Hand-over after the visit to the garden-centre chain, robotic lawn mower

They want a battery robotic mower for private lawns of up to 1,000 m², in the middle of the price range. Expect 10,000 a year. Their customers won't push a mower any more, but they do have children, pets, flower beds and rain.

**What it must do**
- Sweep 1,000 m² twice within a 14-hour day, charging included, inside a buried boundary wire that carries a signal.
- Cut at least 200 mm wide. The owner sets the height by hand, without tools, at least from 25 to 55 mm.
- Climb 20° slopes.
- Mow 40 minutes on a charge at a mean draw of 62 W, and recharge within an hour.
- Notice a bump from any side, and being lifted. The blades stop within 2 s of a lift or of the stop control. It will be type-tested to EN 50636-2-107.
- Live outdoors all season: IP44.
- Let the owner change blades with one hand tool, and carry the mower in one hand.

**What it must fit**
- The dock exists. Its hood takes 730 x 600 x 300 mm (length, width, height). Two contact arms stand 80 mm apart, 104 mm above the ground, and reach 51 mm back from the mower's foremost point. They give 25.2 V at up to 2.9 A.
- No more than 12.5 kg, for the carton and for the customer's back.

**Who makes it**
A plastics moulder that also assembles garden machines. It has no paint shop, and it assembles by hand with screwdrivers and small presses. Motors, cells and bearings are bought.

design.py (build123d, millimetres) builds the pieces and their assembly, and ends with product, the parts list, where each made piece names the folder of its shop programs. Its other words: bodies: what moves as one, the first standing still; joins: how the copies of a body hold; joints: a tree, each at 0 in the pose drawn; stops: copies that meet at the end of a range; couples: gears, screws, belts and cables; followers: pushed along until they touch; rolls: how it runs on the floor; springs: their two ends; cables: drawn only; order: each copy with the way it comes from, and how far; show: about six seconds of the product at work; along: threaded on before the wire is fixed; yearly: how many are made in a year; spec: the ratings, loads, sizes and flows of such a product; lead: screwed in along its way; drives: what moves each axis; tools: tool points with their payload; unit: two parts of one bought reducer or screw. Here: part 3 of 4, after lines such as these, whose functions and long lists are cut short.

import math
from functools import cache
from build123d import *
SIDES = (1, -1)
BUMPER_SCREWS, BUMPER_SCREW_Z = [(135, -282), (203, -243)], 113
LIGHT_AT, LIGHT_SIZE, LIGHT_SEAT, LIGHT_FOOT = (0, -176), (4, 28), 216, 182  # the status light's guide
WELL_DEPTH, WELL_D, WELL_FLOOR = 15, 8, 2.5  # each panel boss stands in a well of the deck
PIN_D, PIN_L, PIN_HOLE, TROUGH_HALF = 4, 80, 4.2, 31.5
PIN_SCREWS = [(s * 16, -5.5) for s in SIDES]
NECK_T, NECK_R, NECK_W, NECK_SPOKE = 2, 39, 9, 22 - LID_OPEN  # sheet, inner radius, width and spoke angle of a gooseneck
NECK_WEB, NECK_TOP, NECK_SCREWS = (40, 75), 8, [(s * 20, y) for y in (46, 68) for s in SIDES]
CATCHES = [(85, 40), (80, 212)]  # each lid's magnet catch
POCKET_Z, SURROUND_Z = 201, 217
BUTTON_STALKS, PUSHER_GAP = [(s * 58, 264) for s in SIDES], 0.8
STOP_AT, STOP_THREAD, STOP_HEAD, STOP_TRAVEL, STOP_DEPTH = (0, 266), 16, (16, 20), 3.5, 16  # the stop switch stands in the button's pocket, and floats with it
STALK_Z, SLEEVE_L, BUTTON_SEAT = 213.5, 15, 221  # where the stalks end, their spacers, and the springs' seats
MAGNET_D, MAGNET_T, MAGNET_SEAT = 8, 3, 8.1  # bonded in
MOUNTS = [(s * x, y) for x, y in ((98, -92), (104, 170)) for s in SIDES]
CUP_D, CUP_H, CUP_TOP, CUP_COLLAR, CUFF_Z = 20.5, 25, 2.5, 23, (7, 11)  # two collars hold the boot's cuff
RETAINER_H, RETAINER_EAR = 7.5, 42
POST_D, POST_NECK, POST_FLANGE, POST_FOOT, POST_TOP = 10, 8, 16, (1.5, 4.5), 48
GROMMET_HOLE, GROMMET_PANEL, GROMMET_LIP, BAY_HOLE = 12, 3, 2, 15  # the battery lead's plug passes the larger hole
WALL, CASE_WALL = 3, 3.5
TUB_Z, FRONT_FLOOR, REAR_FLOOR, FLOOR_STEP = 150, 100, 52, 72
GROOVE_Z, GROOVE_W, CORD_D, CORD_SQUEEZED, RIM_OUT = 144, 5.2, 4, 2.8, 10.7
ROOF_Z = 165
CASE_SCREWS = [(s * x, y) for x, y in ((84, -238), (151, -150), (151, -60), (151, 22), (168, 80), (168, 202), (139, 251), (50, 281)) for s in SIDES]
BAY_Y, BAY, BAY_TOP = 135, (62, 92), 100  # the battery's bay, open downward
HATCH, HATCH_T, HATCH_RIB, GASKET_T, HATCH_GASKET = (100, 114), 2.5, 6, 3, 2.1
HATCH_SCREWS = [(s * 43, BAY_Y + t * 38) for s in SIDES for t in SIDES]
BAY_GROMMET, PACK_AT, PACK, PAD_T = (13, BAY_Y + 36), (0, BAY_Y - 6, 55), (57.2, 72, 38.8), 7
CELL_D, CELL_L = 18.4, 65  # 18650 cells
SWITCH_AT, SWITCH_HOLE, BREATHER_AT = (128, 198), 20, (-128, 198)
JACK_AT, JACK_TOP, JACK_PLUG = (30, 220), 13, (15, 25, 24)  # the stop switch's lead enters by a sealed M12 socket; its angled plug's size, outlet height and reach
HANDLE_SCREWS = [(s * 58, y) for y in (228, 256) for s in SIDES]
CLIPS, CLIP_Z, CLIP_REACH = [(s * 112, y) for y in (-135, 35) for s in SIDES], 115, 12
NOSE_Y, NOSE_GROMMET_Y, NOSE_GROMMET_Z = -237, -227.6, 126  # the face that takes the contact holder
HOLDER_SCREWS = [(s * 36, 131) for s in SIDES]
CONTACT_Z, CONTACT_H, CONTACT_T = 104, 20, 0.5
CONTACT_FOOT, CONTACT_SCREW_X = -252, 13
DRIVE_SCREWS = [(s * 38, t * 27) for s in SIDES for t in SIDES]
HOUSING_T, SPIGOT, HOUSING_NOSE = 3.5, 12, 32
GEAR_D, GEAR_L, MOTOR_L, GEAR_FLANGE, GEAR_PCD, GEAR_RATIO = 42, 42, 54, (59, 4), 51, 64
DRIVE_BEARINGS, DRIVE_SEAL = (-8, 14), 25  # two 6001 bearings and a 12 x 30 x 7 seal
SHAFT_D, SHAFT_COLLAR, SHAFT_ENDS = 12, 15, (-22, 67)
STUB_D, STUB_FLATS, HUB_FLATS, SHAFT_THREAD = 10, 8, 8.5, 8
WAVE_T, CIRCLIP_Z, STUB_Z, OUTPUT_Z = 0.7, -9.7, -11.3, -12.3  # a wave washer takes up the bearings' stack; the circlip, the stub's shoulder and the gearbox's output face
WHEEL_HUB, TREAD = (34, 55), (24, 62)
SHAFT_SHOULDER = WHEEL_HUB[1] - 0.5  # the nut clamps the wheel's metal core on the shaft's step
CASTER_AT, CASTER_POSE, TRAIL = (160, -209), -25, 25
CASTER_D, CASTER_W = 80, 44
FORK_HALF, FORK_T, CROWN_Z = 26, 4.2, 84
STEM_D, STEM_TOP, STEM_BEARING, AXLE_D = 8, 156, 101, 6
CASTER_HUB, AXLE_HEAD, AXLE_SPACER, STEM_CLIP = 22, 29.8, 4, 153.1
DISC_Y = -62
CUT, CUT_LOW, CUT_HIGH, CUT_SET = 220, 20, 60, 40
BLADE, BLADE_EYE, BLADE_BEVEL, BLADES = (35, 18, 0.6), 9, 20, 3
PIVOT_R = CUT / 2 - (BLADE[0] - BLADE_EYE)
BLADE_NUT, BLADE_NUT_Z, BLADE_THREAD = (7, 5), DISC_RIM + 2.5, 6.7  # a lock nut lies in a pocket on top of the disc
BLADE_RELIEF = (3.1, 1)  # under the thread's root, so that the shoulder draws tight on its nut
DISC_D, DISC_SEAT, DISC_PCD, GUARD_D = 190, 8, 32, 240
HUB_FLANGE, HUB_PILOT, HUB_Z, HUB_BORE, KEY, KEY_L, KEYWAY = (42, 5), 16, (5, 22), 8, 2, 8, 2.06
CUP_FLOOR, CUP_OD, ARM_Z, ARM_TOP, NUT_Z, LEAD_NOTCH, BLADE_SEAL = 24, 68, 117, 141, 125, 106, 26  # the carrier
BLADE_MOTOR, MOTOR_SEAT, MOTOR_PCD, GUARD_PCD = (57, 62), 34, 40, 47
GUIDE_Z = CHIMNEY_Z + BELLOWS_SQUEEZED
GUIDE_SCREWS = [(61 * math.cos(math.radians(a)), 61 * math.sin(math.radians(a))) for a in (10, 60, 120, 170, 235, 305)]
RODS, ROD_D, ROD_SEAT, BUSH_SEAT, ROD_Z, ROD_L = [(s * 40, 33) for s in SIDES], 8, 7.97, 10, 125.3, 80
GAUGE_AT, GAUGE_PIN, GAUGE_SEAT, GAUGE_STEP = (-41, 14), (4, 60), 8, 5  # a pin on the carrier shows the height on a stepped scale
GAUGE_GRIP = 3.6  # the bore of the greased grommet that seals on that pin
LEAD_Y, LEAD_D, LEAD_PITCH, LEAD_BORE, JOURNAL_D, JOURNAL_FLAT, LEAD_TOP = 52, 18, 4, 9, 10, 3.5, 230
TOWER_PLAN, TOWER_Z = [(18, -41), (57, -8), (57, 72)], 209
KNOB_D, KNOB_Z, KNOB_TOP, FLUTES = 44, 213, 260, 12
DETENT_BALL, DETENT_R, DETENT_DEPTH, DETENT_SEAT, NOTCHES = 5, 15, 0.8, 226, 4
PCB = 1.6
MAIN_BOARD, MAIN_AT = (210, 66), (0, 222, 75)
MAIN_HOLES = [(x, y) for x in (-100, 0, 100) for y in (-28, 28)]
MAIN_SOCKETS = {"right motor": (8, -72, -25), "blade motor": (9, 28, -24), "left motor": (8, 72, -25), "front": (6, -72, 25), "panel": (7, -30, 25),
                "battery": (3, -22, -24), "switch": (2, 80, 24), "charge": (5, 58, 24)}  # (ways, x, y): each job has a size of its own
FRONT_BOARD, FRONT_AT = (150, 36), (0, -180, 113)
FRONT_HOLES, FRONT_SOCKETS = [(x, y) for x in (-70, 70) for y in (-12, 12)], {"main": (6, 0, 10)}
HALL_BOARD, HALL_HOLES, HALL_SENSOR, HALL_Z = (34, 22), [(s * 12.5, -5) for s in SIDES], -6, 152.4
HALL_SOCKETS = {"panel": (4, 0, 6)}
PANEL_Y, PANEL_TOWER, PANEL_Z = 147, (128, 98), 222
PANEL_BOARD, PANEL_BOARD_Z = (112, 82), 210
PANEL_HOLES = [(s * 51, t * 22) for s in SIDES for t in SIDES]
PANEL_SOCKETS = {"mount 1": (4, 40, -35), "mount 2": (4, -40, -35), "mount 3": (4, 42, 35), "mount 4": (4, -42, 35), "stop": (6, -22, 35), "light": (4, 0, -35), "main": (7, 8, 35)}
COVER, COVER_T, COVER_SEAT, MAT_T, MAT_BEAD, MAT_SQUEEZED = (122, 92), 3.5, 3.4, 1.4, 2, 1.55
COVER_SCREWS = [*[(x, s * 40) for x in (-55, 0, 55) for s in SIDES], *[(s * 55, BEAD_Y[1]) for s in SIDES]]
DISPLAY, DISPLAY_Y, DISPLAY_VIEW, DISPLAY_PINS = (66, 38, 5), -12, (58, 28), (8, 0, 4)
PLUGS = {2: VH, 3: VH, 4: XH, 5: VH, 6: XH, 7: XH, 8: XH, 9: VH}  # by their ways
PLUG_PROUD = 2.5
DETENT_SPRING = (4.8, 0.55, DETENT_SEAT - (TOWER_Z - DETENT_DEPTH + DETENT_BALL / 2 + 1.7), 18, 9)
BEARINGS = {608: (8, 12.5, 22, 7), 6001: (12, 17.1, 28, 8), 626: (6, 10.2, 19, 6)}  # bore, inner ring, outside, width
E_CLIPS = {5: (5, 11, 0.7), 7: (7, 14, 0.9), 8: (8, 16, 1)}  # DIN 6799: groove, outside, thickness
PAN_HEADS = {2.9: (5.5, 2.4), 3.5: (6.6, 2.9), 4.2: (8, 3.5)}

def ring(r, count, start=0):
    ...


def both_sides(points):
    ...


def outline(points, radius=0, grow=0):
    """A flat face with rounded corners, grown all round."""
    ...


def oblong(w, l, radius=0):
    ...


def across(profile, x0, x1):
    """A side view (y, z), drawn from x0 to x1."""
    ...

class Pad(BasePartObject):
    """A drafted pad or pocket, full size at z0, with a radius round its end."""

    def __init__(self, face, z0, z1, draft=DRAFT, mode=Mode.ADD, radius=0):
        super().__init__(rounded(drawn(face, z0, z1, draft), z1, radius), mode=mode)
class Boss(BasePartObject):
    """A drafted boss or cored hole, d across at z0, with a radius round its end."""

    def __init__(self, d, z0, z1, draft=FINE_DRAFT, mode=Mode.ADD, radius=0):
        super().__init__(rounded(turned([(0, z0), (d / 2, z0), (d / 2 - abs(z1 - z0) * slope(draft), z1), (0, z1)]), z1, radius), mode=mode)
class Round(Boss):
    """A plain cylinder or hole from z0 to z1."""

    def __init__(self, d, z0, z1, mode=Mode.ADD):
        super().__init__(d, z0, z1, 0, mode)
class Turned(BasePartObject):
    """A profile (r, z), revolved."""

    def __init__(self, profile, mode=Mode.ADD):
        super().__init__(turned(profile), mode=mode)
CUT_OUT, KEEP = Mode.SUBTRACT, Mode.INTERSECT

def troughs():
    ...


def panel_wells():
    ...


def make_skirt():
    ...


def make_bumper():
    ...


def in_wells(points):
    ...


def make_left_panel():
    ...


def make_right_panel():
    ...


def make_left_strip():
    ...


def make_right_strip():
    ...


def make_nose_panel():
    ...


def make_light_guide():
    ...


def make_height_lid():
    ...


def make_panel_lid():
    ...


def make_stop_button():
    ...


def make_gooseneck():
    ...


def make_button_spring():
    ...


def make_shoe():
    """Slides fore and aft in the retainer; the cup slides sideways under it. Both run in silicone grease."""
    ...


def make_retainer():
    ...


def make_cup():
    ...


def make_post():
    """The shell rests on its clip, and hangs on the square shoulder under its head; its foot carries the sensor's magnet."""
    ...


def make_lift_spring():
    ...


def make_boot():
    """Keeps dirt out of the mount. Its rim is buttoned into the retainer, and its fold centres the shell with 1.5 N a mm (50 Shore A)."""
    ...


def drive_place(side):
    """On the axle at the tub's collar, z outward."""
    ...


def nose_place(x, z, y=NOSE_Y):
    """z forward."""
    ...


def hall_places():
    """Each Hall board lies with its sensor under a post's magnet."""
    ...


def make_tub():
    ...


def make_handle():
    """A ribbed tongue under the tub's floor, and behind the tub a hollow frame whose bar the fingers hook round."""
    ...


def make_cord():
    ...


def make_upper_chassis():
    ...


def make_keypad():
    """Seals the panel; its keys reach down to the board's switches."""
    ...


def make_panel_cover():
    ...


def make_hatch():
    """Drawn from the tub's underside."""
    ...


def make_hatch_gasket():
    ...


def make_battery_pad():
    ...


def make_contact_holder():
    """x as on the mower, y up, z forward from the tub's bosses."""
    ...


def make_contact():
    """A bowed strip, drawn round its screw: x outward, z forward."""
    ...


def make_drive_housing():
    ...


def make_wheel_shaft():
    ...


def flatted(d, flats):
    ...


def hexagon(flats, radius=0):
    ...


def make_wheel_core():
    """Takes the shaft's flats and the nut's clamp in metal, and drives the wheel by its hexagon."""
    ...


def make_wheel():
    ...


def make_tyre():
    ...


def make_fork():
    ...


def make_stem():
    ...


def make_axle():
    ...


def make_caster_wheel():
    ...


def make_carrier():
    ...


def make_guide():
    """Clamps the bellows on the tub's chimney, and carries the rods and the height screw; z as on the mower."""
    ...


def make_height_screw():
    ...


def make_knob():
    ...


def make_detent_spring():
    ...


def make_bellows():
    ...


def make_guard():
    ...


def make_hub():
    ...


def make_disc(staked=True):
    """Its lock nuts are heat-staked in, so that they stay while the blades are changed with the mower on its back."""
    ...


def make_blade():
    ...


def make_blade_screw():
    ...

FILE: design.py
# ================================================================ boards and bought parts
def pin_places(ways, x, y):
    return [(x + (k - (ways - 1) / 2) * PLUGS[ways][0], y) for k in range(ways)]


def board(size, holes, sockets):
    with BuildPart() as pcb:
        Pad(oblong(*size, 2), 0, PCB, 0)
        with Locations(*holes):
            Round(3.2, 0, PCB, CUT_OUT)
        for ways, x, y in sockets:
            with Locations(*pin_places(ways, x, y)):
                Round(PLUGS[ways][3], 0, PCB, CUT_OUT)
    return pcb.part


def make_main_board():
    return board(MAIN_BOARD, MAIN_HOLES, MAIN_SOCKETS.values())


def make_front_board():
    return board(FRONT_BOARD, FRONT_HOLES, FRONT_SOCKETS.values())


def make_panel_board():
    return board(PANEL_BOARD, PANEL_HOLES, [*PANEL_SOCKETS.values(), DISPLAY_PINS])


def make_hall_board():
    return board(HALL_BOARD, HALL_HOLES, HALL_SOCKETS.values())


def plug_body(ways):
    """A plug's outline, with the rib that keys it."""
    pitch, depth, _, _ = PLUGS[ways]
    with BuildSketch() as keyed:
        Rectangle((ways - 1) * pitch + 3.3, depth - 1.7)
        with Locations((0, depth / 2 - 0.85)):
            Rectangle(2, 0.9)
    return keyed.face()


def make_socket(ways):
    pitch, depth, high, hole = PLUGS[ways]
    with BuildPart() as socket:
        Pad(oblong((ways - 1) * pitch + 4.9, depth), 0, high, 0)
        Pad(plug_body(ways), 2, high, 0, CUT_OUT)
        with Locations(*pin_places(ways, 0, 0)):
            Round(hole - 0.3, -PCB - 1, 0)
    return socket.part


def make_plug(ways):
    with BuildPart() as plug:
        Pad(plug_body(ways), 2, PLUGS[ways][2] + PLUG_PROUD, 0)
    return plug.part


def make_display():
    with BuildPart() as display:
        with Locations((0, DISPLAY_Y)):
            Pad(oblong(*DISPLAY[:2], 1), 0, DISPLAY[2], 0)
            Pad(oblong(*DISPLAY_VIEW), DISPLAY[2] - 0.5, DISPLAY[2], 0, CUT_OUT)
        with Locations(*pin_places(*DISPLAY_PINS)):
            Round(0.7, -PCB - 1, 0)
    return display.part


def make_gearbox():
    (flange, thick), face = GEAR_FLANGE, -SPIGOT
    with BuildPart() as case:
        Turned([(10.1, face + 2), (14.1, face + 2), (14.1, face), (flange / 2, face), (flange / 2, face - thick), (GEAR_D / 2, face - thick), (GEAR_D / 2, face - GEAR_L), (17, face - GEAR_L), (17, face - thick), (10.1, face - thick)])
        with Locations(*ring(GEAR_PCD / 2, 4, 45)):
            Round(3.8, face - thick, face, CUT_OUT)
    return case.part


def make_gearbox_output():
    inside = -SPIGOT - GEAR_FLANGE[1] - 0.1
    with BuildPart() as carrier:
        Turned([(0, OUTPUT_Z), (10, OUTPUT_Z), (10, inside), (16.9, inside), (16.9, inside - 24), (0, inside - 24)])
        Pad(flatted(STUB_D, STUB_FLATS), SHAFT_ENDS[0] - 0.5, 0, 0, CUT_OUT)
    return carrier.part


def make_wheel_stator():
    front = -SPIGOT - GEAR_L
    back = front - MOTOR_L
    with BuildPart() as can:
        Turned([(2.55, front), (GEAR_D / 2, front), (GEAR_D / 2, back + 2), (GEAR_D / 2 - 2, back), (0, back), (0, back + 3), (2.55, back + 3), (2.55, back + 8), (11.5, back + 8), (11.5, front - 5), (2.55, front - 5)])
    return can.part


def make_wheel_rotor():
    front = -SPIGOT - GEAR_L
    with BuildPart() as rotor:
        Round(5, front - MOTOR_L + 3.1, front + 1)
        Round(22, front - MOTOR_L + 8.1, front - 5.1)
        Round(9, front + 1, front + 13.4)  # the first sun gear
    return rotor.part


def make_blade_stator():
    r, top = BLADE_MOTOR[0] / 2, MOTOR_SEAT + BLADE_MOTOR[1]
    with BuildPart() as can:
        Turned([(5.05, MOTOR_SEAT - 1), (10.95, MOTOR_SEAT - 1), (10.95, MOTOR_SEAT), (r, MOTOR_SEAT), (r, top - 3), (r - 3, top), (0, top), (0, top - 4), (5.05, top - 4), (5.05, top - 11),
                (15.5, top - 11), (15.5, MOTOR_SEAT + 10), (5.05, MOTOR_SEAT + 10)])
        with Locations(*ring(MOTOR_PCD / 2, 4)):
            Round(4, MOTOR_SEAT, MOTOR_SEAT + 8, CUT_OUT)
    return can.part


def make_blade_rotor():
    top, end = MOTOR_SEAT + BLADE_MOTOR[1], HUB_Z[0] + 0.5
    with BuildPart() as rotor:
        Round(30, MOTOR_SEAT + 10.1, top - 11.1)
        Round(10, HUB_Z[1], top - 4.1)
        Round(HUB_BORE - 0.02, end, HUB_Z[1])
        Round(4, end, end + 10, CUT_OUT)
        with BuildSketch(key_place()):
            SlotOverall(KEY_L, KEY)
        extrude(amount=KEY, mode=CUT_OUT)
    return rotor.part


def key_place():
    return Plane((HUB_BORE / 2 - 1.2, 0, HUB_Z[1] - 6), (0, 0, 1), (1, 0, 0))


def make_key():
    with BuildPart() as key:
        with BuildSketch():
            SlotOverall(KEY_L, KEY)
        extrude(amount=KEY)
    return key.part


def pack_end(side):
    """On an end of the battery pack, z inward."""
    return Pos(0, side * PACK[1] / 2, PACK[2] / 2) * Rot(side * 90, 0, 0)


def make_pack_cells():
    """Six cells, which nickel strips join in series."""
    start, r = (PACK[1] - CELL_L) / 2, CELL_D / 2 - 0.1
    with BuildPart() as cells:
        with Locations(pack_end(1)):
            with GridLocations(CELL_D, CELL_D, 3, 2):
                Turned([(0, start), (r - 0.4, start), (r, start + 0.5), (r, start + CELL_L - 0.5), (r - 0.4, start + CELL_L), (0, start + CELL_L)])
            with GridLocations(CELL_D, 1, 3, 1):
                Pad(oblong(7, CELL_D + 7), start, start + 0.3, 0)
        with Locations(pack_end(-1)):
            with Locations((CELL_D / 2, CELL_D / 2), (-CELL_D / 2, -CELL_D / 2)):
                Pad(oblong(CELL_D + 7, 7), start, start + 0.3, 0)
    return cells.part


def make_pack_holder():
    with BuildPart() as holder:
        with Locations(*map(pack_end, SIDES)):
            Pad(oblong(PACK[0], PACK[2], 4), 0, 9, 0)
        with Locations(pack_end(1)):
            with GridLocations(CELL_D, PACK[2] - 2, 2, 2):
                Pad(oblong(6, 2), 0, PACK[1], 0)
        add(make_pack_cells(), mode=CUT_OUT)
    return holder.part


def pack_socket():
    """On the pack's board; it opens toward the hatch."""
    return Pos(-14, PACK[1] / 2 + PCB + PLUGS[3][1] / 2, PACK[2] / 2 + 12) * Rot(180, 0, 0)


def make_pack_board():
    pitch, depth, high, _ = PLUGS[3]
    with BuildPart() as protection:
        with Locations(Pos(0, PACK[1] / 2, PACK[2] / 2) * Rot(-90, 0, 0)):
            Pad(oblong(50, 30, 1), 0, PCB, 0)
            with Locations((2, -7), (2, 5)):
                Pad(oblong(8, 10), PCB, PCB + 1.6, 0)
        with Locations(pack_socket()):
            Pad(oblong(2 * pitch + 4.9, depth), 0, high, 0)
            Pad(plug_body(3), 2, high, 0, CUT_OUT)
    return protection.part


def make_switch():
    r = SWITCH_HOLE / 2 - 0.05
    with BuildPart() as body:
        Turned([(0, -14), (r - 0.2, -14), (r + 0.7, -2.8), (r, -2.4), (r, 0), (11.5, 0), (11.5, 1.2), (10.7, 2), (0, 2)])
        Sphere(8.5, mode=CUT_OUT)
        with Locations((0, 3.5), (0, -3.5)):
            Pad(oblong(4.8, 0.8), -22, -14, 0)
    return body.part


def make_rocker():
    with BuildPart() as rocker:
        Sphere(8.4)
        add(across([(-9, -4), (9, -4), (9, 5), (0, 1.8), (-9, 1.8)], -9, 9), mode=KEEP)
    return rocker.part


def make_stop_switch():
    """A push button for a 16 mm hole, on its panel's face; its lead is potted in."""
    r = STOP_THREAD / 2
    with BuildPart() as body:
        Turned([(0, -STOP_DEPTH), (r - 0.7, -STOP_DEPTH), (r - 0.7, -12), (r, -12), (r, 0), (r + 2, 0), (r + 2, 2), (r, 3), (r, 9), (5.05, 9), (5.05, -2.5), (0, -2.5)])  # M16 x 1
    return body.part


def make_jack():
    r = STOP_THREAD / 2
    with BuildPart() as jack:
        Turned([(0, -10), (r, -10), (r, 0), (r + 2, 0), (r + 2, 3), (6, 3), (6, JACK_TOP), (0, JACK_TOP)])  # M16 x 1.5 in the panel, M12 x 1 for the plug
    return jack.part


def make_jack_plug():
    d, outlet, reach = JACK_PLUG
    with BuildPart() as angled:
        Turned([(6, 5), (d / 2, 5), (d / 2, JACK_TOP + 4), (6, JACK_TOP + 5), (6, outlet + 4), (4, outlet + 6), (0, outlet + 6), (0, JACK_TOP), (6, JACK_TOP)])  # M12 x 1
        with Locations(Pos(0, 0, outlet) * Rot(0, -90, 0)):
            Boss(10, 0, reach, 4)
    return angled.part


def make_stop_head():
    (d, top), under = STOP_HEAD, 9 + STOP_TRAVEL
    with BuildPart() as head:
        Turned([(0, STOP_TRAVEL - 2.5), (5, STOP_TRAVEL - 2.5), (5, under), (d / 2, under), (d / 2, top - 1), (d / 2 - 1, top), (0, top)])
    return head.part


def make_panel_nut():
    with BuildPart() as nut:
        with BuildSketch():
            RegularPolygon(9.5, 6, major_radius=False)
            Circle(STOP_THREAD / 2, mode=CUT_OUT)  # M16
        extrude(amount=3)
    return nut.part


def make_breather():
    r = GROMMET_HOLE / 2
    with BuildPart() as vent:
        Turned([(0, 4), (7.5, 4), (8.5, 3), (8.5, 0), (r, 0), (r, -CASE_WALL), (r + 0.4, -CASE_WALL), (r - 0.6, -CASE_WALL - 3), (3.5, -CASE_WALL - 3), (3.5, 2), (0, 2)])
    return vent.part


def make_led():
    with BuildPart() as led:
        with Locations((0, 0, 6.1)):
            Sphere(2.5)
        Round(5, 1, 6.1)
        Round(5.8, 0, 1)
        with Locations(*both_sides([(1.25, 0)])):
            Pad(oblong(0.5, 0.5), -4, 0, 0)
    return led.part


def make_terminal():
    with BuildPart() as terminal:
        Round(5.7, 0, 0.75)
        with Locations((0, 3)):
            Pad(oblong(2.8, 6), 0, 0.75, 0)
        with Locations(Pos(0, 4.2, 1.7) * Rot(-90, 0, 0)):
            Round(3.3, 0, 4.8)
            Round(1.8, 0, 4.8, CUT_OUT)
        Round(3.2, 0, 0.75, CUT_OUT)
    return terminal.part


def make_clip():
    """A P-clip round its screw; the cable lies toward +x."""
    with BuildPart() as clip:
        with Locations((1.5, 0)):
            Pad(oblong(13, 10, 2), 0, 2.4, 0)
        with Locations(Pos(CLIP_REACH, 0, 5.2) * Rot(90, 0, 0)):
            Round(10.4, -5, 5)
        with Locations((CLIP_REACH - 3, 0)):
            Pad(oblong(6, 10), 0, 2.4, 0)
        with Locations(Pos(CLIP_REACH, 0, 5.2) * Rot(90, 0, 0)):
            Round(8, -5, 5, CUT_OUT)
        Round(4.4, 0, 2.4, CUT_OUT)
    return clip.part


def make_grommet(bore, places=((0, 0),), hole=GROMMET_HOLE, slit=False):
    """A slit one opens to close round a finished lead."""
    r, lip, foot = hole / 2, GROMMET_LIP, -GROMMET_PANEL
    with BuildPart() as grommet:
        Turned([(0, lip), (r + 1.4, lip), (r + 2, lip - 0.6), (r + 2, 0), (r, 0), (r, foot), (r + 1, foot), (r + 1, foot - 0.4), (r - 0.5, foot - lip), (0, foot - lip)])
        with Locations(*places):
            Round(bore, foot - lip, lip, CUT_OUT)
        if slit:
            with Locations((places[-1][0] + hole / 2, 0)):
                Pad(oblong(hole, 0.04), foot - lip, lip, 0, CUT_OUT)
    return grommet.part


def make_seal(shaft, outer):
    """A rotary shaft seal, 7 wide, with its air side on z = 0."""
    r, rim = shaft / 2, outer / 2
    with BuildPart() as seal:
        Turned([(rim - 0.4, 0), (rim, 0.7), (rim, 6.3), (rim - 0.4, 7), (rim - 1.6, 7), (rim - 1.6, 2), (r + 2.1, 2), (r + 1.8, 3), (r + 2.6, 5.6), (r + 1.6, 6.6), (r, 5), (r + 1.4, 2), (r + 1.5, 0)])
    return seal.part


def make_o_ring(bore, cord):
    with BuildPart() as o_ring:
        Torus((bore + cord) / 2, cord / 2)
    return o_ring.part


def sleeve(bore, outer, length):
    """Washers, spacers and bearing rings."""
    with BuildPart() as plain:
        Round(outer, 0, length)
        Round(bore, 0, length, CUT_OUT)
    return plain.part


def make_insert():
    with BuildPart() as insert:
        Turned([(1.5, 0), (2, 0), (2, -6), (1.5, -6)])  # M3
    return insert.part


def make_inner_ring(size):
    bore, middle, _, width = BEARINGS[size]
    return sleeve(bore, middle, width)


def make_outer_ring(size):
    _, middle, outer, width = BEARINGS[size]
    return sleeve(middle + 0.1, outer, width)


def make_bush():
    with BuildPart() as bush:
        Turned([(4.025, 1), (7.5, 1), (7.5, 0), (5, 0), (5, -8.2), (4.55, -9), (4.025, -9)])  # bore 8 E10 once it is in its H7 seat
    return bush.part


def make_circlip():
    with BuildPart() as clip:
        with BuildSketch():
            with Locations((0, 0.36)):
                Circle(7.2)
            with Locations((0, -6.5)):
                RectangleRounded(10, 4.6, 1.5)
            Circle(5.75, mode=CUT_OUT)
            with Locations((0, -7)):
                Rectangle(3.3, 6, mode=CUT_OUT)
            with Locations(*both_sides([(3.3, -6.9)])):
                Circle(0.85, mode=CUT_OUT)
        extrude(amount=1)
    return clip.part


def make_e_clip(size):
    """It opens toward +x."""
    groove, outer, thick = E_CLIPS[size]
    with BuildPart() as clip:
        Round(outer, 0, thick)
        Round(groove, 0, thick, CUT_OUT)
        Pad(outline([(0, -0.42 * groove), (0.3 * groove, -0.42 * groove), (outer, -0.7 * groove), (outer, 0.7 * groove), (0.3 * groove, 0.42 * groove), (0, 0.42 * groove)]), 0, thick, 0, CUT_OUT)
    return clip.part


def make_magnet():
    with BuildPart() as magnet:
        Round(MAGNET_D, 0, MAGNET_T)
        chamfer(magnet.edges().filter_by(GeomType.CIRCLE), 0.2)
    return magnet.part


def make_ball():
    with BuildPart() as ball:
        Sphere(DETENT_BALL / 2)
    return ball.part


def make_dowel(d, length):
    with BuildPart() as pin:
        Round(d, 0, length)
        chamfer(pin.edges().filter_by(GeomType.CIRCLE), d / 10)
    return pin.part


@cache
def make_tapping(d, length):
    """A pan-head screw that forms its own thread."""
    head, high = PAN_HEADS[d]
    with BuildPart() as screw:
        Turned([(0, -length), (0.1 * d, -length), (d / 2, 0.8 * d - length), (d / 2, 0), (head / 2, 0), (head / 2, 0.58 * high), (0.33 * head, high), (0, high)])
        with PolarLocations(0, 2, 0, 180):
            Pad(oblong(0.55 * head, 0.14 * head), high / 2, high, 0, CUT_OUT)
    return screw.part


def make_button_screw(length, d=4):
    head = [(0.95, 0), (0.95, 0.0875), (0.8625, 0.225), (0.65, 0.425), (0.4, 0.55), (0, 0.55)]
    with BuildPart() as screw:
        Turned([(0, -length), (0.3875 * d, -length), (d / 2, 0.12 * d - length), (d / 2, 0), *[(r * d, z * d) for r, z in head]])
        Pad(hexagon(d / 2 + 0.5), 0.2 * d, d, 0, CUT_OUT)
    return screw.part


def make_lock_nut(d, flats, high):
    r = flats / 2
    with BuildPart() as nut:
        Pad(hexagon(flats), 0, high, 0)
        Turned([(d / 2, 0), (r, 0), (1.17 * r, 0.087 * high), (1.17 * r, 0.65 * high), (0.94 * r, 0.74 * high), (0.94 * r, 0.9 * high), (0.8 * r, high), (d / 2, high)], KEEP)
    return nut.part


# ================================================================ where each copy stands
HERE, OVER, LYING = Pos(), Rot(180, 0, 0), Rot(0, 90, 0)
DRIVES = [drive_place(s) for s in SIDES]  # left, right
CASTERS = [Pos(s * CASTER_AT[0], CASTER_AT[1]) * Rot(0, 0, CASTER_POSE) for s in SIDES]
CASTER_AXLES = [at * Pos(0, TRAIL, CASTER_D / 2) * LYING for at in CASTERS]
CUTTER, GUIDE, LEAD = Pos(0, DISC_Y, CUT_SET), Pos(0, DISC_Y), Pos(0, DISC_Y + LEAD_Y)
BLADE_PIVOTS = [CUTTER * Rot(0, 0, k * 360 / BLADES) * Pos(PIVOT_R, 0) for k in range(BLADES)]
FEET = [Pos(x, y, ROOF_Z) for x, y in MOUNTS]
PIVOTS, BALL_Z = troughs(), TOWER_Z - DETENT_DEPTH + DETENT_BALL / 2
PANEL = Pos(0, PANEL_Y, PANEL_BOARD_Z)
HALLS = [Pos(0, 0, HALL_Z) * at for at in hall_places()]
CONTACTS = [nose_place(s * CONTACT_SCREW_X, CONTACT_Z, CONTACT_FOOT) for s in SIDES]
SOCKETS = {  # (board, what it leads to): ways, place
    **{("Main board-1", to): (ways, Pos(*MAIN_AT) * Pos(x, y, PCB)) for to, (ways, x, y) in MAIN_SOCKETS.items()},
    **{("Front board-1", to): (ways, Pos(*FRONT_AT) * Pos(x, y, PCB)) for to, (ways, x, y) in FRONT_SOCKETS.items()},
    **{("Panel board-1", to): (ways, PANEL * Pos(x, y) * OVER) for to, (ways, x, y) in PANEL_SOCKETS.items()},
    **{(f"Hall board-{k + 1}", to): (ways, at * Pos(x, y) * OVER) for k, at in enumerate(HALLS) for to, (ways, x, y) in HALL_SOCKETS.items()},
}


def spots(points, z=0, turn=HERE, on=(HERE,)):
    return [at * Pos(*p) * Pos(0, 0, z) * turn for at in on for p in points]


def up(places, z, turn=HERE):
    return [at * Pos(0, 0, z) * turn for at in places]


AT = {
    **dict.fromkeys(["Skirt", "Bumper", "Left panel", "Right panel", "Left strip", "Right strip", "Nose panel", "Light guide", "Height lid", "Panel lid", "Stop button", "Tub", "Upper chassis", "Rim cord", "Handle"], [HERE]),
    "Panel screw": spots(panel_wells(), -WELL_FLOOR, OVER),
    "Bumper screw": [Pos(x, y + 3.1, BUMPER_SCREW_Z) * Rot(-90, 0, 0) for x, y in both_sides(BUMPER_SCREWS)],
    "Gooseneck": PIVOTS[:2],
    "Lid screw": spots(NECK_SCREWS, NECK_TOP - NECK_T, OVER, PIVOTS[:2]),
    "Hinge pin": [at * LYING * Pos(0, 0, -PIN_L / 2) for at in PIVOTS],
    "Pin washer": spots(PIN_SCREWS, PIN_D / 2, on=PIVOTS),
    "Pin screw": spots(PIN_SCREWS, PIN_D / 2 + 1, on=PIVOTS),
    "Lid magnet": spots(in_wells(CATCHES)),
    "Catch magnet": spots(in_wells(CATCHES), -MAGNET_T - 1.2),
    **dict.fromkeys(["Stop switch", "Stop head"], spots([STOP_AT], POCKET_Z)),
    "Stop nut": spots([STOP_AT], POCKET_Z - WELL_FLOOR, OVER),
    **dict.fromkeys(["Stop socket", "Stop plug"], spots([JACK_AT], ROOF_Z)),
    "Socket nut": spots([JACK_AT], ROOF_Z - CASE_WALL, OVER),
    "Button spring": spots(BUTTON_STALKS, POCKET_Z),
    "Button spacer": spots(BUTTON_STALKS, STALK_Z - SLEEVE_L),
    "Button washer": spots(BUTTON_STALKS, STALK_Z - SLEEVE_L - 1),
    "Button screw": spots(BUTTON_STALKS, STALK_Z - SLEEVE_L - 1, OVER),
    **dict.fromkeys(["Shoe", "Retainer", "Cup", "Post", "Boot"], FEET),
    "Lift spring": up(FEET, POST_FOOT[1]),
    "Post magnet": up(FEET, POST_FOOT[0] + 2 - MAGNET_T),
    "Post clip": up(FEET, CUP_H),
    "Retainer screw": spots([(0, s * RETAINER_EAR) for s in SIDES], WALL, on=FEET),
    "Case screw": spots(CASE_SCREWS, TUB_Z + CASE_WALL),
    "Handle screw": spots(HANDLE_SCREWS, REAR_FLOOR - CASE_WALL, OVER),
    "Hatch": spots([(0, BAY_Y)], REAR_FLOOR),
    "Hatch gasket": spots([(0, BAY_Y)], REAR_FLOOR - HATCH_GASKET),
    "Hatch screw": spots(HATCH_SCREWS, REAR_FLOOR - HATCH_GASKET - HATCH_T, OVER),
    "Battery pad": spots([(0, BAY_Y)], REAR_FLOOR - HATCH_GASKET),
    **dict.fromkeys(["Pack cells", "Pack holder", "Pack board"], [Pos(*PACK_AT)]),
    "Pack plug": [Pos(*PACK_AT) * pack_socket()],
    "Bay grommet": spots([BAY_GROMMET], BAY_TOP - CASE_WALL + GROMMET_PANEL),
    "Nose grommet": [nose_place(0, NOSE_GROMMET_Z, NOSE_GROMMET_Y)],
    "Lamp grommet": spots([LIGHT_AT], ROOF_Z),
    **dict.fromkeys(["Main switch", "Switch rocker"], spots([SWITCH_AT], REAR_FLOOR, OVER)),
    "Breather": spots([BREATHER_AT], REAR_FLOOR, OVER),
    "Cable clip": [Pos(x, y, CLIP_Z) * Rot(0, 0, 180 * (x > 0)) for x, y in CLIPS],
    "Clip screw": spots(CLIPS, CLIP_Z + 2.4),
    "Contact holder": [nose_place(0, 0)],
    "Holder screw": [nose_place(x, z, NOSE_Y - WALL) for x, z in HOLDER_SCREWS],
    "Contact": [CONTACTS[0], CONTACTS[1] * Rot(0, 0, 180)],
    "Terminal": up(CONTACTS, CONTACT_T),
    "Contact insert": CONTACTS,
    "Contact washer": up(CONTACTS, CONTACT_T + 0.75),
    "Contact screw": up(CONTACTS, CONTACT_T + 1.35),
    **dict.fromkeys(["Drive housing", "Wheel shaft", "Wheel core", "Wheel", "Tyre", "Gearbox", "Gearbox output", "Wheel stator", "Wheel rotor"], DRIVES),
    **dict.fromkeys(["Drive inner ring", "Drive outer ring"], spots([(0, 0, z) for z in DRIVE_BEARINGS], on=DRIVES)),
    "Wave washer": up(DRIVES, DRIVE_BEARINGS[0] - WAVE_T),
    "Circlip": up(DRIVES, CIRCLIP_Z),
    "Drive seal": up(DRIVES, HOUSING_NOSE, OVER),
    "Drive O-ring": up(DRIVES, -0.775),
    "Gearbox screw": spots(ring(GEAR_PCD / 2, 4, 45), -SPIGOT - GEAR_FLANGE[1], OVER, DRIVES),
    "Drive screw": spots(DRIVE_SCREWS, HOUSING_T, on=DRIVES),
    "Wheel washer": up(DRIVES, WHEEL_HUB[1]),
    "Wheel nut": up(DRIVES, WHEEL_HUB[1] + 2),
    "Fork": CASTERS,
    "Stem": up(CASTERS, CROWN_Z),
    **dict.fromkeys(["Stem inner ring", "Stem outer ring"], up(CASTERS, STEM_BEARING)),
    "Stem bush": up(CASTERS, TUB_Z),
    "Stem washer": up(CASTERS, TUB_Z + 1),
    "Stem clip": up(CASTERS, STEM_CLIP, Rot(0, 0, 90 - CASTER_POSE)),
    "Caster wheel": CASTER_AXLES,
    "Axle": up(CASTER_AXLES, -AXLE_HEAD),
    **dict.fromkeys(["Caster inner ring", "Caster outer ring"], spots([(0, 0, CASTER_HUB - 6), (0, 0, -CASTER_HUB)], on=CASTER_AXLES)),
    "Axle spacer": spots([(0, 0, CASTER_HUB), (0, 0, -CASTER_HUB - AXLE_SPACER)], on=CASTER_AXLES),
    "Axle tube": up(CASTER_AXLES, 6 - CASTER_HUB),
    "Axle clip": up(CASTER_AXLES, AXLE_HEAD + 0.05, Rot(0, 0, 180)),
    **dict.fromkeys(["Carrier", "Guard", "Hub", "Disc", "Blade stator", "Blade rotor"], [CUTTER]),
    **dict.fromkeys(["Guide", "Bellows"], [GUIDE]),
    "Guide screw": spots(GUIDE_SCREWS, GUIDE_Z + WALL, on=[GUIDE]),
    "Guide rod": spots(RODS, ROD_Z, on=[GUIDE]),
    "Carrier bush": spots(RODS[:1], ARM_TOP, on=[CUTTER]) + spots(RODS[:1], ARM_Z, OVER, [CUTTER]),
    "Gauge pin": spots([GAUGE_AT], ARM_TOP - GAUGE_SEAT, on=[CUTTER]),
    "Gauge grommet": spots([GAUGE_AT], TOWER_Z, on=[GUIDE]),
    **dict.fromkeys(["Height screw", "Knob"], [LEAD]),
    "Knob O-ring": up([LEAD], KNOB_Z - 2.1),
    "Knob screw": up([LEAD], LEAD_TOP + 2.5),
    "Detent ball": spots([(DETENT_R, 0)], BALL_Z, on=[LEAD]),
    "Detent spring": spots([(DETENT_R, 0)], DETENT_SEAT - DETENT_SPRING[2], on=[LEAD]),

    "Blade seal": up([CUTTER], BLADE_SEAL),
    "Screw seal": spots(ring(MOTOR_PCD / 2, 4), CUP_FLOOR, OVER, [CUTTER]),
    "Motor screw": spots(ring(MOTOR_PCD / 2, 4), CUP_FLOOR - 1, OVER, [CUTTER]),
    "Guard screw": spots(ring(GUARD_PCD / 2, 4, 45), CUP_FLOOR - 2.5, OVER, [CUTTER]),
    "Key": [CUTTER * key_place().location],
    "Hub washer": up([CUTTER], HUB_Z[0] - 1),
    "Hub screw": up([CUTTER], HUB_Z[0] - 1, OVER),
    "Disc screw": spots(ring(DISC_PCD / 2, 3, 60), DISC_SEAT - WALL, OVER, [CUTTER]),
    "Blade nut": up(BLADE_PIVOTS, BLADE_NUT_Z),
    "Blade": BLADE_PIVOTS,
    "Blade screw": up(BLADE_PIVOTS, BLADE_NUT_Z),
    "Main board": [Pos(*MAIN_AT)],
    "Front board": [Pos(*FRONT_AT)],
    "Board screw": spots(MAIN_HOLES, PCB, on=[Pos(*MAIN_AT)]) + spots(FRONT_HOLES, PCB, on=[Pos(*FRONT_AT)]),
    "Panel board": [PANEL],
    "Hall board": HALLS,
    "Roof screw": spots(PANEL_HOLES, 0, OVER, [PANEL]) + spots(HALL_HOLES, 0, OVER, HALLS),
    "Display": up([PANEL], PCB),
    **dict.fromkeys(["Keypad", "Panel cover"], spots([(0, PANEL_Y)], PANEL_Z)),
    "Cover screw": spots(COVER_SCREWS, PANEL_Z + COVER_SEAT, on=[Pos(0, PANEL_Y)]),
    "Status LED": spots([LIGHT_AT], ROOF_Z - GROMMET_PANEL - GROMMET_LIP - 1),
    **{f"{kind} {n}": [at for ways, at in SOCKETS.values() if ways == n] for kind in ("Socket", "Plug") for n in PLUGS},
}


def placed(name, piece):
    return [at * piece for at in AT[name]]


if __name__ == "__main__":
    assembly = Compound(children=[
        *placed("Skirt", make_skirt()),  # Skirt
        *placed("Bumper", make_bumper()),  # Bumper
        *placed("Left panel", make_left_panel()),  # Left panel
        *placed("Right panel", make_right_panel()),  # Right panel
        *placed("Left strip", make_left_strip()),  # Left strip
        *placed("Right strip", make_right_strip()),  # Right strip
        *placed("Nose panel", make_nose_panel()),  # Nose panel
        *placed("Light guide", make_light_guide()),  # Light guide
        *placed("Height lid", make_height_lid()),  # Height lid
        *placed("Panel lid", make_panel_lid()),  # Panel lid
        *placed("Stop button", make_stop_button()),  # Stop button
        *placed("Tub", make_tub()),  # Tub
        *placed("Upper chassis", make_upper_chassis()),  # Upper chassis
        *placed("Rim cord", make_cord()),  # Rim cord
        *placed("Panel screw", make_tapping(2.9, 9.5)),  # Panel screw
        *placed("Bumper screw", make_tapping(3.5, 13)),  # Bumper screw
        *placed("Gooseneck", make_gooseneck()),  # Gooseneck
        *placed("Lid screw", make_tapping(2.9, 9.5)),  # Lid screw
        *placed("Hinge pin", make_dowel(PIN_D, PIN_L)),  # Hinge pin
        *placed("Pin washer", sleeve(4.3, 12, 1)),  # Pin washer
        *placed("Pin screw", make_tapping(3.5, 9.5)),  # Pin screw
        *placed("Lid magnet", make_magnet()),  # Lid magnet
        *placed("Catch magnet", make_magnet()),  # Catch magnet
        *placed("Stop switch", make_stop_switch()),  # Stop switch
        *placed("Stop head", make_stop_head()),  # Stop head
        *placed("Stop nut", make_panel_nut()),  # Stop nut
        *placed("Stop socket", make_jack()),  # Stop socket
        *placed("Socket nut", make_panel_nut()),  # Socket nut
        *placed("Stop plug", make_jack_plug()),  # Stop plug
        *placed("Button spring", make_button_spring()),  # Button spring
        *placed("Button spacer", sleeve(3.2, 6, SLEEVE_L)),  # Button spacer
        *placed("Button washer", sleeve(4.3, 12, 1)),  # Button washer
        *placed("Button screw", make_tapping(2.9, 25)),  # Button screw
        *placed("Shoe", make_shoe()),  # Shoe
        *placed("Retainer", make_retainer()),  # Retainer
        *placed("Cup", make_cup()),  # Cup
        *placed("Post", make_post()),  # Post
        *placed("Boot", make_boot()),  # Boot
        *placed("Lift spring", make_lift_spring()),  # Lift spring
        *placed("Post magnet", make_magnet()),  # Post magnet
        *placed("Post clip", make_e_clip(8)),  # Post clip
        *placed("Retainer screw", make_tapping(3.5, 13)),  # Retainer screw
        *placed("Case screw", make_tapping(4.2, 13)),  # Case screw
        *placed("Handle", make_handle()),  # Handle
        *placed("Handle screw", make_tapping(4.2, 13)),  # Handle screw
        *placed("Hatch", make_hatch()),  # Hatch
        *placed("Hatch gasket", make_hatch_gasket()),  # Hatch gasket
        *placed("Hatch screw", make_tapping(3.5, 13)),  # Hatch screw
        *placed("Battery pad", make_battery_pad()),  # Battery pad
        *placed("Pack cells", make_pack_cells()),  # Pack cells
        *placed("Pack holder", make_pack_holder()),  # Pack holder
        *placed("Pack board", make_pack_board()),  # Pack board
        *placed("Pack plug", make_plug(3)),  # Pack plug
        *placed("Bay grommet", make_grommet(5, hole=BAY_HOLE, slit=True)),  # Bay grommet
        *placed("Nose grommet", make_grommet(2, both_sides([(2, 0)]), slit=True)),  # Nose grommet
        *placed("Lamp grommet", make_grommet(4.6)),  # Lamp grommet
        *placed("Main switch", make_switch()),  # Main switch
        *placed("Switch rocker", make_rocker()),  # Switch rocker
        *placed("Breather", make_breather()),  # Breather
        *placed("Cable clip", make_clip()),  # Cable clip
        *placed("Clip screw", make_tapping(3.5, 13)),  # Clip screw
        *placed("Contact holder", make_contact_holder()),  # Contact holder
        *placed("Holder screw", make_tapping(3.5, 13)),  # Holder screw
        *placed("Contact", make_contact()),  # Contact
        *placed("Terminal", make_terminal()),  # Terminal
        *placed("Contact insert", make_insert()),  # Contact insert
        *placed("Contact washer", sleeve(3.2, 7, 0.6)),  # Contact washer
        *placed("Contact screw", make_button_screw(6, 3)),  # Contact screw
        *placed("Drive housing", make_drive_housing()),  # Drive housing
        *placed("Wheel shaft", make_wheel_shaft()),  # Wheel shaft
        *placed("Wheel core", make_wheel_core()),  # Wheel core
        *placed("Wheel", make_wheel()),  # Wheel
        *placed("Tyre", make_tyre()),  # Tyre
        *placed("Gearbox", make_gearbox()),  # Gearbox
        *placed("Gearbox output", make_gearbox_output()),  # Gearbox output
        *placed("Wheel stator", make_wheel_stator()),  # Wheel stator
        *placed("Wheel rotor", make_wheel_rotor()),  # Wheel rotor
        *placed("Drive inner ring", make_inner_ring(6001)),  # Drive inner ring
        *placed("Drive outer ring", make_outer_ring(6001)),  # Drive outer ring
        *placed("Wave washer", sleeve(12.2, 17, WAVE_T)),  # Wave washer
        *placed("Circlip", make_circlip()),  # Circlip
        *placed("Drive seal", make_seal(SHAFT_D, 30)),  # Drive seal
        *placed("Drive O-ring", make_o_ring(63, 2)),  # Drive O-ring
        *placed("Gearbox screw", make_tapping(3.5, 13)),  # Gearbox screw
        *placed("Drive screw", make_tapping(4.2, 13)),  # Drive screw
        *placed("Wheel washer", sleeve(8.4, 24, 2)),  # Wheel washer
        *placed("Wheel nut", make_lock_nut(SHAFT_THREAD, 13, 9.2)),  # Wheel nut
        *placed("Fork", make_fork()),  # Fork
        *placed("Stem", make_stem()),  # Stem
        *placed("Stem inner ring", make_inner_ring(608)),  # Stem inner ring
        *placed("Stem outer ring", make_outer_ring(608)),  # Stem outer ring
        *placed("Stem bush", make_bush()),  # Stem bush
        *placed("Stem washer", sleeve(8.4, 16, 1.6)),  # Stem washer
        *placed("Stem clip", make_e_clip(7)),  # Stem clip
        *placed("Caster wheel", make_caster_wheel()),  # Caster wheel
        *placed("Axle", make_axle()),  # Axle
        *placed("Caster inner ring", make_inner_ring(626)),  # Caster inner ring
        *placed("Caster outer ring", make_outer_ring(626)),  # Caster outer ring
        *placed("Axle spacer", sleeve(6.2, 10, AXLE_SPACER)),  # Axle spacer
        *placed("Axle tube", sleeve(6.2, 10, 2 * CASTER_HUB - 12)),  # Axle tube
        *placed("Axle clip", make_e_clip(5)),  # Axle clip
        *placed("Carrier", make_carrier()),  # Carrier
        *placed("Guard", make_guard()),  # Guard
        *placed("Hub", make_hub()),  # Hub
        *placed("Disc", make_disc()),  # Disc
        *placed("Blade stator", make_blade_stator()),  # Blade stator
        *placed("Blade rotor", make_blade_rotor()),  # Blade rotor
        *placed("Guide", make_guide()),  # Guide
        *placed("Bellows", make_bellows()),  # Bellows
        *placed("Guide screw", make_tapping(3.5, 13)),  # Guide screw
        *placed("Guide rod", make_dowel(ROD_D, ROD_L)),  # Guide rod
        *placed("Carrier bush", make_bush()),  # Carrier bush
        *placed("Gauge pin", make_dowel(*GAUGE_PIN)),  # Gauge pin
        *placed("Gauge grommet", make_grommet(GAUGE_GRIP)),  # Gauge grommet
        *placed("Height screw", make_height_screw()),  # Height screw
        *placed("Knob", make_knob()),  # Knob
        *placed("Knob O-ring", make_o_ring(10, 2)),  # Knob O-ring
        *placed("Knob screw", make_tapping(3.5, 13)),  # Knob screw
        *placed("Detent ball", make_ball()),  # Detent ball
        *placed("Detent spring", make_detent_spring()),  # Detent spring
        *placed("Blade seal", make_seal(10, 22)),  # Blade seal
        *placed("Screw seal", sleeve(4.1, 7, 1)),  # Screw seal
        *placed("Motor screw", make_button_screw(16)),  # Motor screw
        *placed("Guard screw", make_tapping(3.5, 9.5)),  # Guard screw
        *placed("Key", make_key()),  # Key
        *placed("Hub washer", sleeve(4.3, 12, 1)),  # Hub washer
        *placed("Hub screw", make_button_screw(10)),  # Hub screw
        *placed("Disc screw", make_button_screw(8)),  # Disc screw
        *placed("Blade nut", make_lock_nut(4, *BLADE_NUT)),  # Blade nut
        *placed("Blade", make_blade()),  # Blade
        *placed("Blade screw", make_blade_screw()),  # Blade screw
        *placed("Main board", make_main_board()),  # Main board
        *placed("Front board", make_front_board()),  # Front board
        *placed("Board screw", make_tapping(2.9, 9.5)),  # Board screw
        *placed("Panel board", make_panel_board()),  # Panel board
        *placed("Hall board", make_hall_board()),  # Hall board
        *placed("Roof screw", make_tapping(2.9, 9.5)),  # Roof screw
        *placed("Display", make_display()),  # Display
        *placed("Keypad", make_keypad()),  # Keypad
        *placed("Panel cover", make_panel_cover()),  # Panel cover
        *placed("Cover screw", make_tapping(2.9, 9.5)),  # Cover screw
        *placed("Status LED", make_led()),  # Status LED
        *placed("Socket 2", make_socket(2)),  # Socket 2
        *placed("Socket 3", make_socket(3)),  # Socket 3
        *placed("Socket 4", make_socket(4)),  # Socket 4
        *placed("Socket 5", make_socket(5)),  # Socket 5
        *placed("Socket 6", make_socket(6)),  # Socket 6
        *placed("Socket 7", make_socket(7)),  # Socket 7
        *placed("Socket 8", make_socket(8)),  # Socket 8
        *placed("Socket 9", make_socket(9)),  # Socket 9
        *placed("Plug 2", make_plug(2)),  # Plug 2
        *placed("Plug 3", make_plug(3)),  # Plug 3
        *placed("Plug 4", make_plug(4)),  # Plug 4
        *placed("Plug 5", make_plug(5)),  # Plug 5
        *placed("Plug 6", make_plug(6)),  # Plug 6
        *placed("Plug 7", make_plug(7)),  # Plug 7
        *placed("Plug 8", make_plug(8)),  # Plug 8
        *placed("Plug 9", make_plug(9)),  # Plug 9
    ])


# ================================================================ the product
def copies(*names):
    return [f"{name}-{k + 1}" for name in names for k in range(len(AT[name]))]


def share(k, *names, of=2):
    """The copies that belong to the k-th of several like assemblies."""
    return [copy for name in names for copy in copies(name)[k * len(AT[name]) // of:(k + 1) * len(AT[name]) // of]]


def joined(name, hosts, how):
    """Each copy is joined to its host; the hosts share the copies evenly."""
    mine = copies(name)
    return [[copy, hosts[k * len(hosts) // len(mine)], how] for k, copy in enumerate(mine)]


def point(place, x=0, y=0, z=0):
    return [round(v, 3) for v in (place * Pos(x, y, z)).position]


def way(place, x=0, y=0, z=1):
    return [round(b - a, 4) for a, b in zip(place.position, (place * Pos(x, y, z)).position)]


def made(material, finish, *names, **more):
    return {name: {"folder": name.lower().replace(" ", "_"), "material": material, "finish": finish, **more} for name in names}


def bought(what, *names, **more):
    return {name: {"bought": what, **more} for name in names}


def thread(male, d, pitch, z0, z1, x=0, y=0):
    return {"male": male, "d": d, "pitch": pitch, "from": [x, y, z0], "to": [x, y, z1]}


def hinge(name, on, moves, place, axis=(0, 0, 1), **more):
    return {"name": name, "type": "hinge", "on": on, "moves": moves, "at": point(place), "axis": way(place, *axis), **more}


def slide(name, on, moves, place, axis, travel, **more):
    return {**hinge(name, on, moves, place, axis, range=travel, **more), "type": "slide"}


def coil(name, first, second, length):
    """Each copy is a spring from its own origin upward."""
    return [{"copy": copy, "from": [first, point(at, z=length[0])], "to": [second, point(at, z=length[1])]} for copy, at in zip(copies(name), AT[name])]


def socket_name(kind, key):
    ways = SOCKETS[key][0]
    return f"{kind} {ways}-{[k for k, (n, _) in SOCKETS.items() if n == ways].index(key) + 1}"


def on_board(kind, *boards):
    return [socket_name(kind, key) for key in SOCKETS if key[0] in boards]


def plug(board_name, to, x=0):
    """Where a lead leaves that plug, and which way."""
    ways, at = SOCKETS[board_name, to]
    return point(at, x, 0, PLUGS[ways][2] + PLUG_PROUD), way(at)


def cable(d, finish, start, *stations, end, carried=0, by="carrier"):
    """From one end, as (place, way out), by the stations to the other; so many first points ride on a moving body."""
    points = [Vector(p) for p in (start[0], *stations, end[0])]
    ways = [Vector(start[1]), *[((p - a).normalized() + (b - p).normalized()).normalized() for a, p, b in zip(points, points[1:], points[2:])], -Vector(end[1])]
    return {"d": d, "finish": finish, "through": [[by if k < carried else "chassis", [round(v, 2) for v in p], [round(v, 3) for v in w]] for k, (p, w) in enumerate(zip(points, ways))]}


def put(what, side=None, travel=40):
    return {"put": what, **({"from": list(side), "travel": travel} if side else {})}


def group(name, *steps, side, travel):
    return [{"group": name, "steps": list(steps)}, put([f"@{name}"], side, travel)]


ABOVE, BELOW, AHEAD, BEHIND = (0, 0, 1), (0, 0, -1), (0, -1, 0), (0, 1, 0)
HANDS = list(enumerate(zip(("left", "right"), SIDES)))
GREY, WHITE, BLACK = "#434955 plastic", "#f2f3f5 plastic", "black plastic"
GEAR_MOTOR = f"brushless motor 21.6 V 25 W 3100 rpm with Hall sensors and planetary gearbox {GEAR_RATIO}:1, {GEAR_D} mm"
CUTTER_MOTOR = "brushless motor 21.6 V 56 W 3000 rpm with Hall sensors, 57 mm"
BATTERY = "lithium-ion battery pack 21.6 V 2.5 Ah, six 18650 cells rated for charging at 2.9 A, with protection board, thermistor and fuse"
MAIN_SWITCH = "sealed round rocker switch, hole 20, on-off, 10 A, IP65"
STOP_SWITCH = "sealed push button, hole 16, momentary, two contacts that open after 1.2 of 3.5 mm, with potted 4-core lead, IP67"
CLIP_HEIGHT = CLIP_Z + 5.2
LOOM_X = CLIPS[0][0] - CLIP_REACH


def board_group(name, side, *more):
    return group(name, put([name]), put(on_board("Socket", name), side, 12), *more, side=side, travel=130)


def drive_steps(k, hand, s):
    """The outer bearing is pressed on the bare shaft, and both go into the housing; the inner one follows, by both its rings, with the shaft's end on the anvil."""
    out, into = (s, 0, 0), (-s, 0, 0)
    inner, outer = zip(share(k, "Drive inner ring"), share(k, "Drive outer ring"))
    return [*group(f"{hand} drive", put(share(k, "Drive housing")), *group(f"{hand} shaft", put(share(k, "Wheel shaft")), put(list(outer), into, 50), side=out, travel=60),
                   put(list(inner), into, 25), put(share(k, "Wave washer"), into, 20),
                   put(share(k, "Circlip"), into, 20), put(share(k, "Drive seal"), out, 50), put(share(k, "Gearbox", "Gearbox output", "Wheel stator", "Wheel rotor"), into, 30), put(share(k, "Gearbox screw"), into, 100),
                   put(share(k, "Drive O-ring"), into, 115), side=out, travel=125), put(share(k, "Drive screw"), out, 20)]


def wheel_steps(k, hand, s):
    out, axle = (s, 0, 0), way(CASTER_AXLES[k])
    back = [-v for v in axle]
    first, second = zip(share(k, "Caster inner ring"), share(k, "Caster outer ring"))
    return [*group(f"{hand} caster", put(share(k, "Fork")), put(share(k, "Stem"), BELOW, 130),
                   *group(f"{hand} caster wheel", put(share(k, "Caster wheel")), put(list(first), axle, 15), put(share(k, "Axle tube"), back, 45), put(list(second), back, 15), side=BELOW, travel=60),
                   put(share(k, "Axle spacer"), BELOW, 50), put(share(k, "Axle"), back, 70), put(share(k, "Axle clip"), BELOW, 20), side=BELOW, travel=70),
            put(share(k, "Stem washer"), ABOVE, 15), put(share(k, "Stem clip"), AHEAD, 20),
            *group(f"{hand} wheel", put(share(k, "Wheel")), {"put": share(k, "Tyre"), "in_place": "poured"}, put(share(k, "Wheel core"), (-s, 0, 0), 30), side=out, travel=50),  # the tyre is injected round the wheel
            put(share(k, "Wheel washer"), out, 20), put(share(k, "Wheel nut"), out, 20)]


def mount_steps(k):
    mine = lambda *names: share(k, *names, of=len(MOUNTS))
    return group(f"mount {k + 1}", put(mine("Post")), put(mine("Post magnet"), BELOW, 10), put(mine("Lift spring"), ABOVE, 70), put(mine("Cup"), ABOVE, 70), put(mine("Post clip"), (-1, 0, 0), 20), side=ABOVE, travel=70)


def lid_steps(k, lid):
    return group(lid, put([f"{lid}-1"]), put(share(k, "Lid magnet"), BELOW, 12), side=ABOVE, travel=40)


product = {
    "name": "Miimo HRM 1000 robotic lawn mower",
    "yearly": 10000,
    "pieces": {
        **made("ASA", GREY, "Skirt", "Bumper"),
        **made("ASA", WHITE, "Left panel", "Right panel", "Nose panel", "Height lid", "Panel lid"),
        **made("ASA", "#27328f plastic", "Left strip", "Right strip"),
        **made("ASA", "#c8202a plastic", "Stop button"),
        **made("ASA", BLACK, "Knob"),
        **made("PC", "clear", "Light guide", "Panel cover"),
        **made("PC V0", "#24272d plastic", "Contact holder"),
        **made("PP-GF30", BLACK, "Tub", "Upper chassis", "Retainer", "Hatch", "Handle", "Guard", "Wheel"),
        **made("PP", BLACK, "Caster wheel"),
        **made("PA6-GF30", BLACK, "Drive housing", "Fork", "Guide", "Carrier", "Shoe"),
        **made("PA6-GF30", BLACK, "Disc", set=True),
        **made("acetal (POM)", "white plastic", "Cup", "Height screw"),
        **made("TPE", "black rubber", "Tyre"),
        **made("rubber EPDM", "black rubber", "Boot", "Bellows"),
        **made("silicone", "grey rubber", "Keypad"),
        **made("foam", "black foam", "Hatch gasket", "Battery pad"),
        **made("stainless steel 304", "stainless steel", "Gooseneck", "Post", "Stem", "Axle", "Button spring", "Lift spring", "Detent spring"),
        **made("stainless steel 304", "stainless steel", "Blade screw", threads=[thread(True, 4, 0.7, BLADE_RELIEF[1], BLADE_THREAD)]),
        **made("stainless steel 303", "stainless steel", "Wheel shaft", threads=[thread(True, SHAFT_THREAD, 1.25, SHAFT_SHOULDER + 2, SHAFT_ENDS[1])]),
        **made("stainless steel 420", "bright steel", "Blade"),
        **made("sintered stainless steel", "stainless steel", "Wheel core"),
        **made("aluminium 6061-T6", "aluminium", "Hub"),
        **made("phosphor bronze", "nickel", "Contact"),
        **made("FR4", "green", "Main board", "Front board", "Panel board", "Hall board"),
        **bought("TAPPING 2.9x9.5", "Panel screw", "Lid screw", "Board screw", "Roof screw", "Cover screw"),
        **bought("TAPPING 2.9x25", "Button screw"),
        **bought("TAPPING 3.5x9.5", "Pin screw", "Guard screw"),
        **bought("TAPPING 3.5x13", "Bumper screw", "Retainer screw", "Hatch screw", "Clip screw", "Holder screw", "Gearbox screw", "Guide screw", "Knob screw"),
        **bought("TAPPING 4.2x13", "Case screw", "Drive screw", "Handle screw"),
        # The M4 screws of motor, hub and disc are set with thread-locking compound
        **bought("bonded seal M4, 4.1 x 7 x 1, stainless steel with nbr lip", "Screw seal", material="stainless steel", finish="stainless steel", grams=0.15),
        **bought("ISO7380 M4x16", "Motor screw", material="stainless steel", finish="stainless steel"),
        **bought("ISO7380 M4x10", "Hub screw", material="stainless steel", finish="stainless steel"),
        **bought("ISO7380 M4x8", "Disc screw", material="stainless steel", finish="stainless steel"),
        **bought("ISO7380 M3x6", "Contact screw", material="stainless steel", finish="stainless steel"),
        **bought("conical spring washer DIN 6796 M3, 7 x 0.6, stainless", "Contact washer", material="stainless spring steel 301", finish="stainless steel", grams=0.14),
        **bought("ISO10511 M4", "Blade nut"),
        **bought("ISO7040 M8", "Wheel nut"),
        **bought("ISO7089 M8", "Stem washer"),
        **bought("large washer ISO7093 M8, 24 x 2, zinc steel", "Wheel washer", material="steel", finish="zinc steel", grams=6.2),
        **bought("wave spring washer for bearings, 12.2 x 17 x 0.2, 1.5 high when free", "Wave washer", material="spring steel", finish="blackened spring steel", grams=0.17),
        **bought("large washer ISO7093 M4, 12 x 1, zinc steel", "Pin washer", "Button washer", material="steel", finish="zinc steel", grams=0.8),
        **bought("large washer ISO7093 M4, 12 x 1, stainless", "Hub washer", material="stainless steel", finish="stainless steel", grams=0.8),
        **bought(f"ISO2338 {PIN_D}x{PIN_L}", "Hinge pin", material="stainless steel", finish="stainless steel"),
        **bought(f"ISO2338 {ROD_D}x{ROD_L}", "Guide rod"),  # in class h8
        **bought(f"ISO2338 {GAUGE_PIN[0]}x{GAUGE_PIN[1]}", "Gauge pin", material="stainless steel", finish="stainless steel"),
        **bought(f"MAGNET {MAGNET_D}x{MAGNET_T}", "Lid magnet", "Catch magnet", "Post magnet"),
        **bought("DIN6799 8", "Post clip", material="stainless spring steel 301", finish="stainless steel"),
        **bought("DIN6799 7", "Stem clip", material="stainless spring steel 301", finish="stainless steel"),
        **bought("DIN6799 5", "Axle clip", material="stainless spring steel 301", finish="stainless steel"),
        **bought("INSERT M3x6", "Contact insert"),
        **bought(f"BALL {DETENT_BALL}", "Detent ball"),
        **bought("BEARING 6001-2RS", "Drive inner ring", "Drive outer ring", material="steel", finish="bright steel"),
        **bought("BEARING 608-2RS", "Stem inner ring", "Stem outer ring", material="steel", finish="bright steel"),
        **bought("BEARING 626-2RS", "Caster inner ring", "Caster outer ring", material="steel", finish="bright steel"),
        **bought("ORING 63x2", "Drive O-ring"),
        **bought("ORING 10x2", "Knob O-ring"),
        **bought("LED 5", "Status LED"),
        **bought("round spacer M3 x 15, bore 3.2, outside 6, nylon", "Button spacer", material="pa6", finish="white plastic", grams=0.35),
        **bought("round spacer M6 x 4, bore 6.2, outside 10, nylon", "Axle spacer", material="pa6", finish=BLACK, grams=0.22),
        **bought("round spacer M6 x 32, bore 6.2, outside 10, nylon", "Axle tube", material="pa6", finish=BLACK, grams=1.8),
        **{name: {"bought": f"push-in rubber grommet with a tapered nose, for a {hole} mm hole, {bore}, 3 mm panel", "material": "rubber", "finish": "black rubber", "grams": 1}
           for name, hole, bore in (("Bay grommet", BAY_HOLE, "slit, bore 5"), ("Nose grommet", GROMMET_HOLE, "slit, two bores of 2"), ("Lamp grommet", GROMMET_HOLE, "bore 4.6"), ("Gauge grommet", GROMMET_HOLE, f"bore {GAUGE_GRIP}"))},
        **bought(f"closed-cell EPDM foam sealing cord {CORD_D} mm, glued to a ring", "Rim cord", material="foam", finish="black foam", grams=9),
        **bought("rotary shaft seal 12 x 30 x 7, type A, nbr", "Drive seal", material="rubber", finish="black rubber", grams=8),
        **bought("rotary shaft seal 10 x 22 x 7, type A, nbr", "Blade seal", material="rubber", finish="black rubber", grams=4.6),
        **bought("shaft circlip DIN 471 12 x 1, groove 11.5 x 1.1", "Circlip", material="spring steel", finish="blackened spring steel", grams=0.5),
        **bought("flanged plain bush 8 x 10 x 10, flange 15, plastic", "Stem bush", "Carrier bush", material="filled pa6 with solid lubricant", finish="dark grey plastic", grams=0.55),
        **bought("parallel key DIN6885 A 2 x 2 x 8, steel C45", "Key", material="steel C45", finish="bright steel", grams=0.24),
        **bought("nylon P-clip 8 mm, 10 wide, M4, black", "Cable clip", material="pa6", finish=BLACK, grams=0.75, flexible=True),
        **bought("bare crimp ring terminal M3, 0.5-1.5 mm2", "Terminal", material="copper, tinned", finish="tin", grams=0.42),
        **bought("snap-in vent plug with PTFE membrane, hole 12, IP67", "Breather", material="pa6", finish=BLACK, grams=1.5),
        **bought("graphic LCD 128 x 64 dots, 66 x 38, SPI, 3.3 V", "Display", material="glass", finish="#8fa3a0 plastic", grams=24),
        **bought(MAIN_SWITCH, "Main switch", material="pa6", finish=BLACK, grams=4.1),
        **bought(MAIN_SWITCH, "Switch rocker", material="pc", finish=BLACK, grams=1.6),
        **bought(STOP_SWITCH, "Stop switch", material="pa6", finish=BLACK, grams=8, threads=[thread(True, STOP_THREAD, 1, 0, -12)]),
        **bought(STOP_SWITCH, "Stop head", material="pc", finish="red plastic", grams=4),
        **bought("panel nut M16 x 1, 19 across flats, 3 thick", "Stop nut", material="brass", finish="nickel", grams=2.8, threads=[thread(False, STOP_THREAD, 1, 0, 3)]),
        **bought("sealed panel socket M12, 4-pole, A-coded, thread M16 x 1.5, with O-ring and leads, IP67", "Stop socket", material="brass", finish="nickel", grams=14, threads=[thread(True, STOP_THREAD, 1.5, 0, -10), thread(True, 12, 1, 3, JACK_TOP)]),
        **bought("panel nut M16 x 1.5, 19 across flats, 3 thick", "Socket nut", material="brass", finish="nickel", grams=2.8, threads=[thread(False, STOP_THREAD, 1.5, 0, 3)]),
        **bought("angled cable plug M12, 4-pole, A-coded, with coupling ring, IP67", "Stop plug", material="pa6", finish=BLACK, grams=9, threads=[thread(False, 12, 1, 5, JACK_TOP)]),
        **bought("JST VH, 10 A, 3-way keyed crimp plug of the battery lead", "Pack plug", material="pa6", finish="white plastic", grams=1.35),
        **bought(BATTERY, "Pack cells", material="steel", finish="#2f7fc0 plastic", grams=270),
